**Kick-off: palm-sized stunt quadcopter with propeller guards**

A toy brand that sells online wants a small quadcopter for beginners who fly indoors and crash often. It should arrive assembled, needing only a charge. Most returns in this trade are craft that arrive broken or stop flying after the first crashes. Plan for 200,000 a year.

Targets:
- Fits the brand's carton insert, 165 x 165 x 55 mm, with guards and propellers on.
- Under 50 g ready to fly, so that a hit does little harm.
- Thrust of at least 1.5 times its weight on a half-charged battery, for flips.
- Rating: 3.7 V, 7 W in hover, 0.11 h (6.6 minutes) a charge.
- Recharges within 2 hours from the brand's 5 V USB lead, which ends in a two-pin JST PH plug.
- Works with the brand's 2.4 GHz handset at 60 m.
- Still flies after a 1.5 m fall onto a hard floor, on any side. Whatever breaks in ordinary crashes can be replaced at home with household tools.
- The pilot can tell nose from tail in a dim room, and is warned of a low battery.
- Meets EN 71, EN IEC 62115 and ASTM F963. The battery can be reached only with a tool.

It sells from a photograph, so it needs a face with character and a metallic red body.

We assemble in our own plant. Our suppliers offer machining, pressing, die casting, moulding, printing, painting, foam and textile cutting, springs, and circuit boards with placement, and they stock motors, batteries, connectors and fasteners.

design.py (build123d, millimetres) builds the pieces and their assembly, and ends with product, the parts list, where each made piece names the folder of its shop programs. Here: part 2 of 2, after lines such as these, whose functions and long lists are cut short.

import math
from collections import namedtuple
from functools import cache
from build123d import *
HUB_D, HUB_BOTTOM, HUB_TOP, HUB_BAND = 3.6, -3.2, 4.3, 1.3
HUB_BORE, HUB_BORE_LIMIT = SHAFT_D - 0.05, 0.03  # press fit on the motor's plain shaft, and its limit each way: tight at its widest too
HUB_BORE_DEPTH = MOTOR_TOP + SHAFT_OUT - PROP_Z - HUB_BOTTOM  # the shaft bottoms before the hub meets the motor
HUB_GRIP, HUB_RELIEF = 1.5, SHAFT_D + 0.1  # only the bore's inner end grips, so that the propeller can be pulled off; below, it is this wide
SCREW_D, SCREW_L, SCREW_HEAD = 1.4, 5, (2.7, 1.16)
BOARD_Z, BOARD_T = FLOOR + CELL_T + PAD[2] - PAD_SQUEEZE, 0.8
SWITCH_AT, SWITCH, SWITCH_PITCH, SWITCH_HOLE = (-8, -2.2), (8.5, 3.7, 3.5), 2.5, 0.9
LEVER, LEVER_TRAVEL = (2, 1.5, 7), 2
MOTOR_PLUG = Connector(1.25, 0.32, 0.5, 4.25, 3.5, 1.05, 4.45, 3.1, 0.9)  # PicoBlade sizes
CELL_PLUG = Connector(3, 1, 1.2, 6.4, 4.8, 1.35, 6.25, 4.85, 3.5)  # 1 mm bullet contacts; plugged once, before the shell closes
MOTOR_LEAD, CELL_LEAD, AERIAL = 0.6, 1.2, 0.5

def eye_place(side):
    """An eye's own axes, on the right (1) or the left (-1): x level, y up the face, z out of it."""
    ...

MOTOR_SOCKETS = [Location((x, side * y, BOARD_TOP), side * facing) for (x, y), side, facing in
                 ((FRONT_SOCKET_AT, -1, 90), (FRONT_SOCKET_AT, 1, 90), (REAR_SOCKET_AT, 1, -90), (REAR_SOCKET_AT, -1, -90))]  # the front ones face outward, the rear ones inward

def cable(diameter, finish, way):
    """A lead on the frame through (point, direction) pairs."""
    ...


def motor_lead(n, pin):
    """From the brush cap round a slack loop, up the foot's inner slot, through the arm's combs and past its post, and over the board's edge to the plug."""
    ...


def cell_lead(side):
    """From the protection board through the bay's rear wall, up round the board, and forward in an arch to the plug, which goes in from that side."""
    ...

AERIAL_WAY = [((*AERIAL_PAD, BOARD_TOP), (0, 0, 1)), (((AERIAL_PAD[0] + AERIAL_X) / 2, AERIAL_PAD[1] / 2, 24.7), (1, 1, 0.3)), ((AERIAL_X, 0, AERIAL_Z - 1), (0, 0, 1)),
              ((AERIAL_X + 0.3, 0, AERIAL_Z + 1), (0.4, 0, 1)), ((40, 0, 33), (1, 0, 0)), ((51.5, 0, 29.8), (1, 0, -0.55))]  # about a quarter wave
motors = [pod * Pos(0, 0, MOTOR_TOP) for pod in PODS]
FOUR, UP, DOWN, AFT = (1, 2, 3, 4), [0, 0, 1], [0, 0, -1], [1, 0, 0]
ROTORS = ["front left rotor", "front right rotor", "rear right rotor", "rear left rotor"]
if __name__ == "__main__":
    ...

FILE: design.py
    PROPELLERS = ["Clockwise propeller-1", "Anticlockwise propeller-1", "Clockwise propeller-2", "Anticlockwise propeller-2"]
    CANS, SHAFTS = ([f"{motor} {part}-{n}" for n in (1, 2) for motor in ("Motor", "Reverse motor")] for part in ("can", "shaft"))
    MOTOR = "coreless motor 7 x 20, shaft 1, 3.7 V, 45000 rpm idle, 1.4 A and 25 g of thrust with a 55 mm propeller"
    CLOCKWISE, ANTICLOCKWISE = f"{MOTOR}, clockwise (CW), red and blue leads", f"{MOTOR}, anticlockwise (CCW), white and black leads"
    CELL = "high-rate lithium polymer pouch cell 802025, 3.7 V, 250 mAh, 30C, with leads and a protection board that reads its own thermistor"
    SLIDE_SWITCH = "slide switch SPDT, 8.5 x 3.7, 2 mm travel, lever 7"
    LENSES = ["Left lens-1", "Right lens-1"]
    RED = "#b3121f paint"
    ON_BOARD, UNDER_BOARD = [*(f"Motor socket-{n}" for n in FOUR), "Cell socket-1"], ["Charge socket-1", "Lamp-1", "Lamp-2"]

    product = {
        "name": "Mini stunt quadcopter with propeller guard",
        "yearly": 200000,
        "pieces": {
            "Lower shell": {"folder": "lower_shell", "material": "ABS", "finish": RED},
            "Upper shell": {"folder": "upper_shell", "material": "ABS", "finish": RED},
            "Left lens": {"folder": "left_lens", "material": "PS", "finish": "white plastic"},
            "Right lens": {"folder": "right_lens", "material": "PS", "finish": "white plastic"},
            "Tail lens": {"folder": "tail_lens", "material": "PS", "finish": "#a8a4a4 plastic"},  # frosted, and translucent like the eyes
            "Guard": {"folder": "guard", "material": "PA6", "finish": "black plastic"},
            "Clockwise propeller": {"folder": "clockwise_propeller", "material": "PP", "finish": "black plastic"},
            "Anticlockwise propeller": {"folder": "anticlockwise_propeller", "material": "PP", "finish": "black plastic"},
            "Flight board": {"folder": "flight_board", "material": "FR4", "finish": "green"},
            "Cell pad": {"folder": "cell_pad", "material": "foam", "finish": "black foam"},
            "Motor can": {"bought": CLOCKWISE, "material": "steel, nickel plated", "finish": "nickel", "grams": 2.85},
            "Motor shaft": {"bought": CLOCKWISE, "material": "stainless steel", "finish": "steel", "grams": 0.15},
            "Reverse motor can": {"bought": ANTICLOCKWISE, "material": "steel, nickel plated", "finish": "nickel", "grams": 2.85},
            "Reverse motor shaft": {"bought": ANTICLOCKWISE, "material": "stainless steel", "finish": "steel", "grams": 0.15},
            "Motor socket": {"bought": "2-pin socket, 1.25 pitch, right angle, keyed, 2 A", "material": "nylon, tinned brass", "finish": "white plastic", "grams": 0.07},
            "Motor plug": {"bought": "2-pin crimp plug, 1.25 pitch, keyed, 2 A", "material": "nylon, phosphor bronze", "finish": "white plastic", "grams": 0.04},
            "Cell socket": {"bought": "2-pole battery socket, 1 mm bullet pins at 3 pitch, right angle, keyed, 9 A", "material": "nylon, gilt brass", "finish": "white plastic", "grams": 0.2},
            "Cell plug": {"bought": "2-pole battery plug, 1 mm bullet contacts at 3 pitch, keyed, 9 A", "material": "nylon, phosphor bronze", "finish": "white plastic", "grams": 0.15},
            "Charge socket": {"bought": "2-pin socket JST PH, 2 pitch, right angle, keyed, 2 A", "material": "nylon, tinned brass", "finish": "white plastic", "grams": 0.13},
            "Switch body": {"bought": SLIDE_SWITCH, "material": "zinc steel", "finish": "zinc steel", "grams": 0.24},
            "Switch lever": {"bought": SLIDE_SWITCH, "material": "pom", "finish": "black plastic", "grams": 0.04},
            "Lamp": {"bought": "white LED, 3 mm, 60 degrees, 20 mA, legs formed at a right angle", "material": "epoxy, tinned steel", "finish": "clear", "grams": 0.08},
            "Cell": {"bought": CELL, "material": "foil pouch, lithium polymer", "finish": "silver foil", "grams": 7.4},
            "Board screw": {"bought": f"TAPPING {SCREW_D}x{SCREW_L}"},
            "Shell screw": {"bought": f"TAPPING {SCREW_D}x{SCREW_L}"},
        },
        "bodies": {"frame": ["Lower shell-1"], "switch": ["Switch lever-1"], **{rotor: [spindle, prop] for rotor, spindle, prop in zip(ROTORS, SHAFTS, PROPELLERS)}},
        "joins": [
            *([lens, "Lower shell-1", "glue"] for lens in (*LENSES, "Tail lens-1")),
            ["Guard-1", "Upper shell-1", "snap"],  # the lower shell's pegs only locate it
            ["Cell pad-1", "Flight board-1", "glue"],  # self-adhesive
            ["Cell plug-1", "Cell socket-1", "press"],  # all plugs hold by their sprung contacts, and pull out by hand
            *([motor, "Lower shell-1", "press"] for motor in CANS),  # on the crush ribs; the drafted bore stands clear
            *([spindle, prop, "press"] for spindle, prop in zip(SHAFTS, PROPELLERS)),
            *([f"Motor plug-{n}", f"Motor socket-{n}", "press"] for n in FOUR),
            *([part, "Flight board-1", "solder"] for part in (*ON_BOARD, *UNDER_BOARD, "Switch body-1")),
        ],
        "joints": [
            *({"name": rotor, "type": "hinge", "on": "frame", "moves": rotor, "at": list(place.position), "axis": DOWN if n % 2 else UP} for n, rotor, place in zip(FOUR, ROTORS, motors)),
            {"name": "switch", "type": "slide", "on": "frame", "moves": "switch", "at": [*SWITCH_AT, BOARD_Z - SWITCH[2]], "axis": [0, 1, 0], "range": [0, LEVER_TRAVEL], "holds_by": ["Switch lever-1", "Switch body-1"]},
        ],
        "stops": [{"joint": "switch", "at": end, "between": ["Switch lever-1", "Switch body-1"]} for end in (0, LEVER_TRAVEL)],
        # Direct drive. With 3.7 V at its leads a motor (1.2 ohm) turns its propeller at 26,000 rpm, takes 1.4 A and lifts 25 g. Behind 0.15 ohm of cell, plug and
        # switch, a half-charged cell sags to 3.1 V at full throttle: 22,000 rpm, 1.05 A, 0.7 mN m and 19 g a rotor, 1.75 times the weight; a full cell could give 2.1 times, but U1 caps the torque at 0.8 mN m.
        # Hover, 10.6 g a rotor, asks 0.4 mN m at 17,000 rpm.
        "drives": [{"joint": rotor, "by": [motor, spindle], "rated": 0.0005, "peak": 0.0008, "speed": 21000 * 6} for rotor, motor, spindle in zip(ROTORS, CANS, SHAFTS)],
        "balances": True,
        # Rails: CELL, 3.7 V, 7.5 A from the pouch, by the 1.2 mm leads to J1. VBAT, the same behind the high-side MOSFETs Q5 and Q7, which the slide switch
        # works: off cuts all drives; 5 A at full thrust on a full cell. +2V8, 40 mA from the regulator U4, for controller U1, inertial sensor U2, receiver U3 and amplifier U6.
        # Motors, 1.4 A each, by MOSFETs rated for a gate of 2.5 V, each on its pair of 0.6 mm leads with plus (red, white) on pin 1: clockwise, front left Q1 and J2
        # and rear right Q3 and J4; anticlockwise, front right Q2 and J3 and rear left Q4 and J5.
        # Stall: a held rotor takes 3 A. U1 reads the cell's current on the shunt R14 through the amplifier U6, and stops all four when it is a fifth above the throttle's due for 0.2 s.
        # Charging: the cell stays in its bay. A USB lead brings 5 V to J7 in the tail, and the charger U5 gives the cell 0.2 A, up to 4.2 V.
        # Eyes and tail lamps hang on VBAT through Q6, and blink under 3.4 V. The aerial is soldered to the receiver's matching network. There are no brakes or encoders.
        "cables": [
            *(cable(MOTOR_LEAD, f"{colour} plastic", motor_lead(n, pin)) for n, colours in enumerate(2 * [("red", "blue"), ("white", "black")]) for pin, colour in zip((1, -1), colours)),
            *(cable(CELL_LEAD, f"{colour} rubber", cell_lead(side)) for side, colour in ((-1, "red"), (1, "black"))),
            cable(AERIAL, "#d8d2d0 plastic", AERIAL_WAY),
        ],
        "order": [
            {"put": ["Lower shell-1"]},
            *({"put": [lens], "from": list(Plane(eye_place(side)).z_dir), "travel": 6} for lens, side in zip(LENSES, (-1, 1))),
            {"put": ["Tail lens-1"], "from": AFT, "travel": 6},
            *({"put": [motor, spindle], "from": UP, "travel": 15} for motor, spindle in zip(CANS, SHAFTS)),  # by the pips; the leads are pressed into the combs
            {"put": ["Cell-1"], "from": UP, "travel": 15},
            {"group": "board", "steps": [
                {"put": ["Flight board-1"]},
                {"put": ON_BOARD, "from": UP, "travel": 5},
                {"put": ["Switch body-1", "Switch lever-1"], "from": DOWN, "travel": 5},
                {"put": [*UNDER_BOARD, "Cell pad-1"], "from": DOWN, "travel": 6},
            ]},
            {"put": ["@board"], "from": UP, "travel": 20},
            {"put": [f"Board screw-{n}" for n in FOUR], "from": UP, "travel": 8},
            *({"put": [f"Motor plug-{n}"], "path": [list(Plane(place).x_dir * (MOTOR_PLUG.mouth + 0.1)), [0, 0, 5]]} for n, place in zip(FOUR, MOTOR_SOCKETS)),
            {"put": ["Cell plug-1"], "path": [[CELL_PLUG.mouth + 0.1, 0, 0], [0, 0, 6]]},  # then each motor's hand is tried, with the shell still open
            {"put": ["Upper shell-1"], "from": UP, "travel": 20},
            {"put": [f"Shell screw-{n}" for n in FOUR], "from": DOWN, "travel": 8},
            {"put": ["Guard-1"], "from": UP, "travel": 30},
            {"put": PROPELLERS, "from": UP, "travel": 12},
        ],
        "show": [
            {"move": {"switch": LEVER_TRAVEL}, "seconds": 0.5},
            {"light": True, "seconds": 0.5},
            {"move": dict.fromkeys(ROTORS, 720), "seconds": 1.5},
            {"move": dict.fromkeys(ROTORS, 3240), "seconds": 2, "steady": True},
            {"move": dict(zip(ROTORS, 2 * [5760, 4680])), "seconds": 1.5, "steady": True},
        ],
        "tolerances": {
            f"{hand} propeller": {"datums": [[HUB_D / 3, 0, HUB_BOTTOM]], "features": [{"at": [0, 0, HUB_BOTTOM + HUB_BORE_DEPTH - HUB_GRIP / 2], "size": [-HUB_BORE_LIMIT, HUB_BORE_LIMIT]}]}
            for hand in ("Clockwise", "Anticlockwise")
        },
        "spec": {"size": [146, 146, 46], "grams": 38, "volts": 3.7, "watts": 7, "run_hours": 0.11},
    }
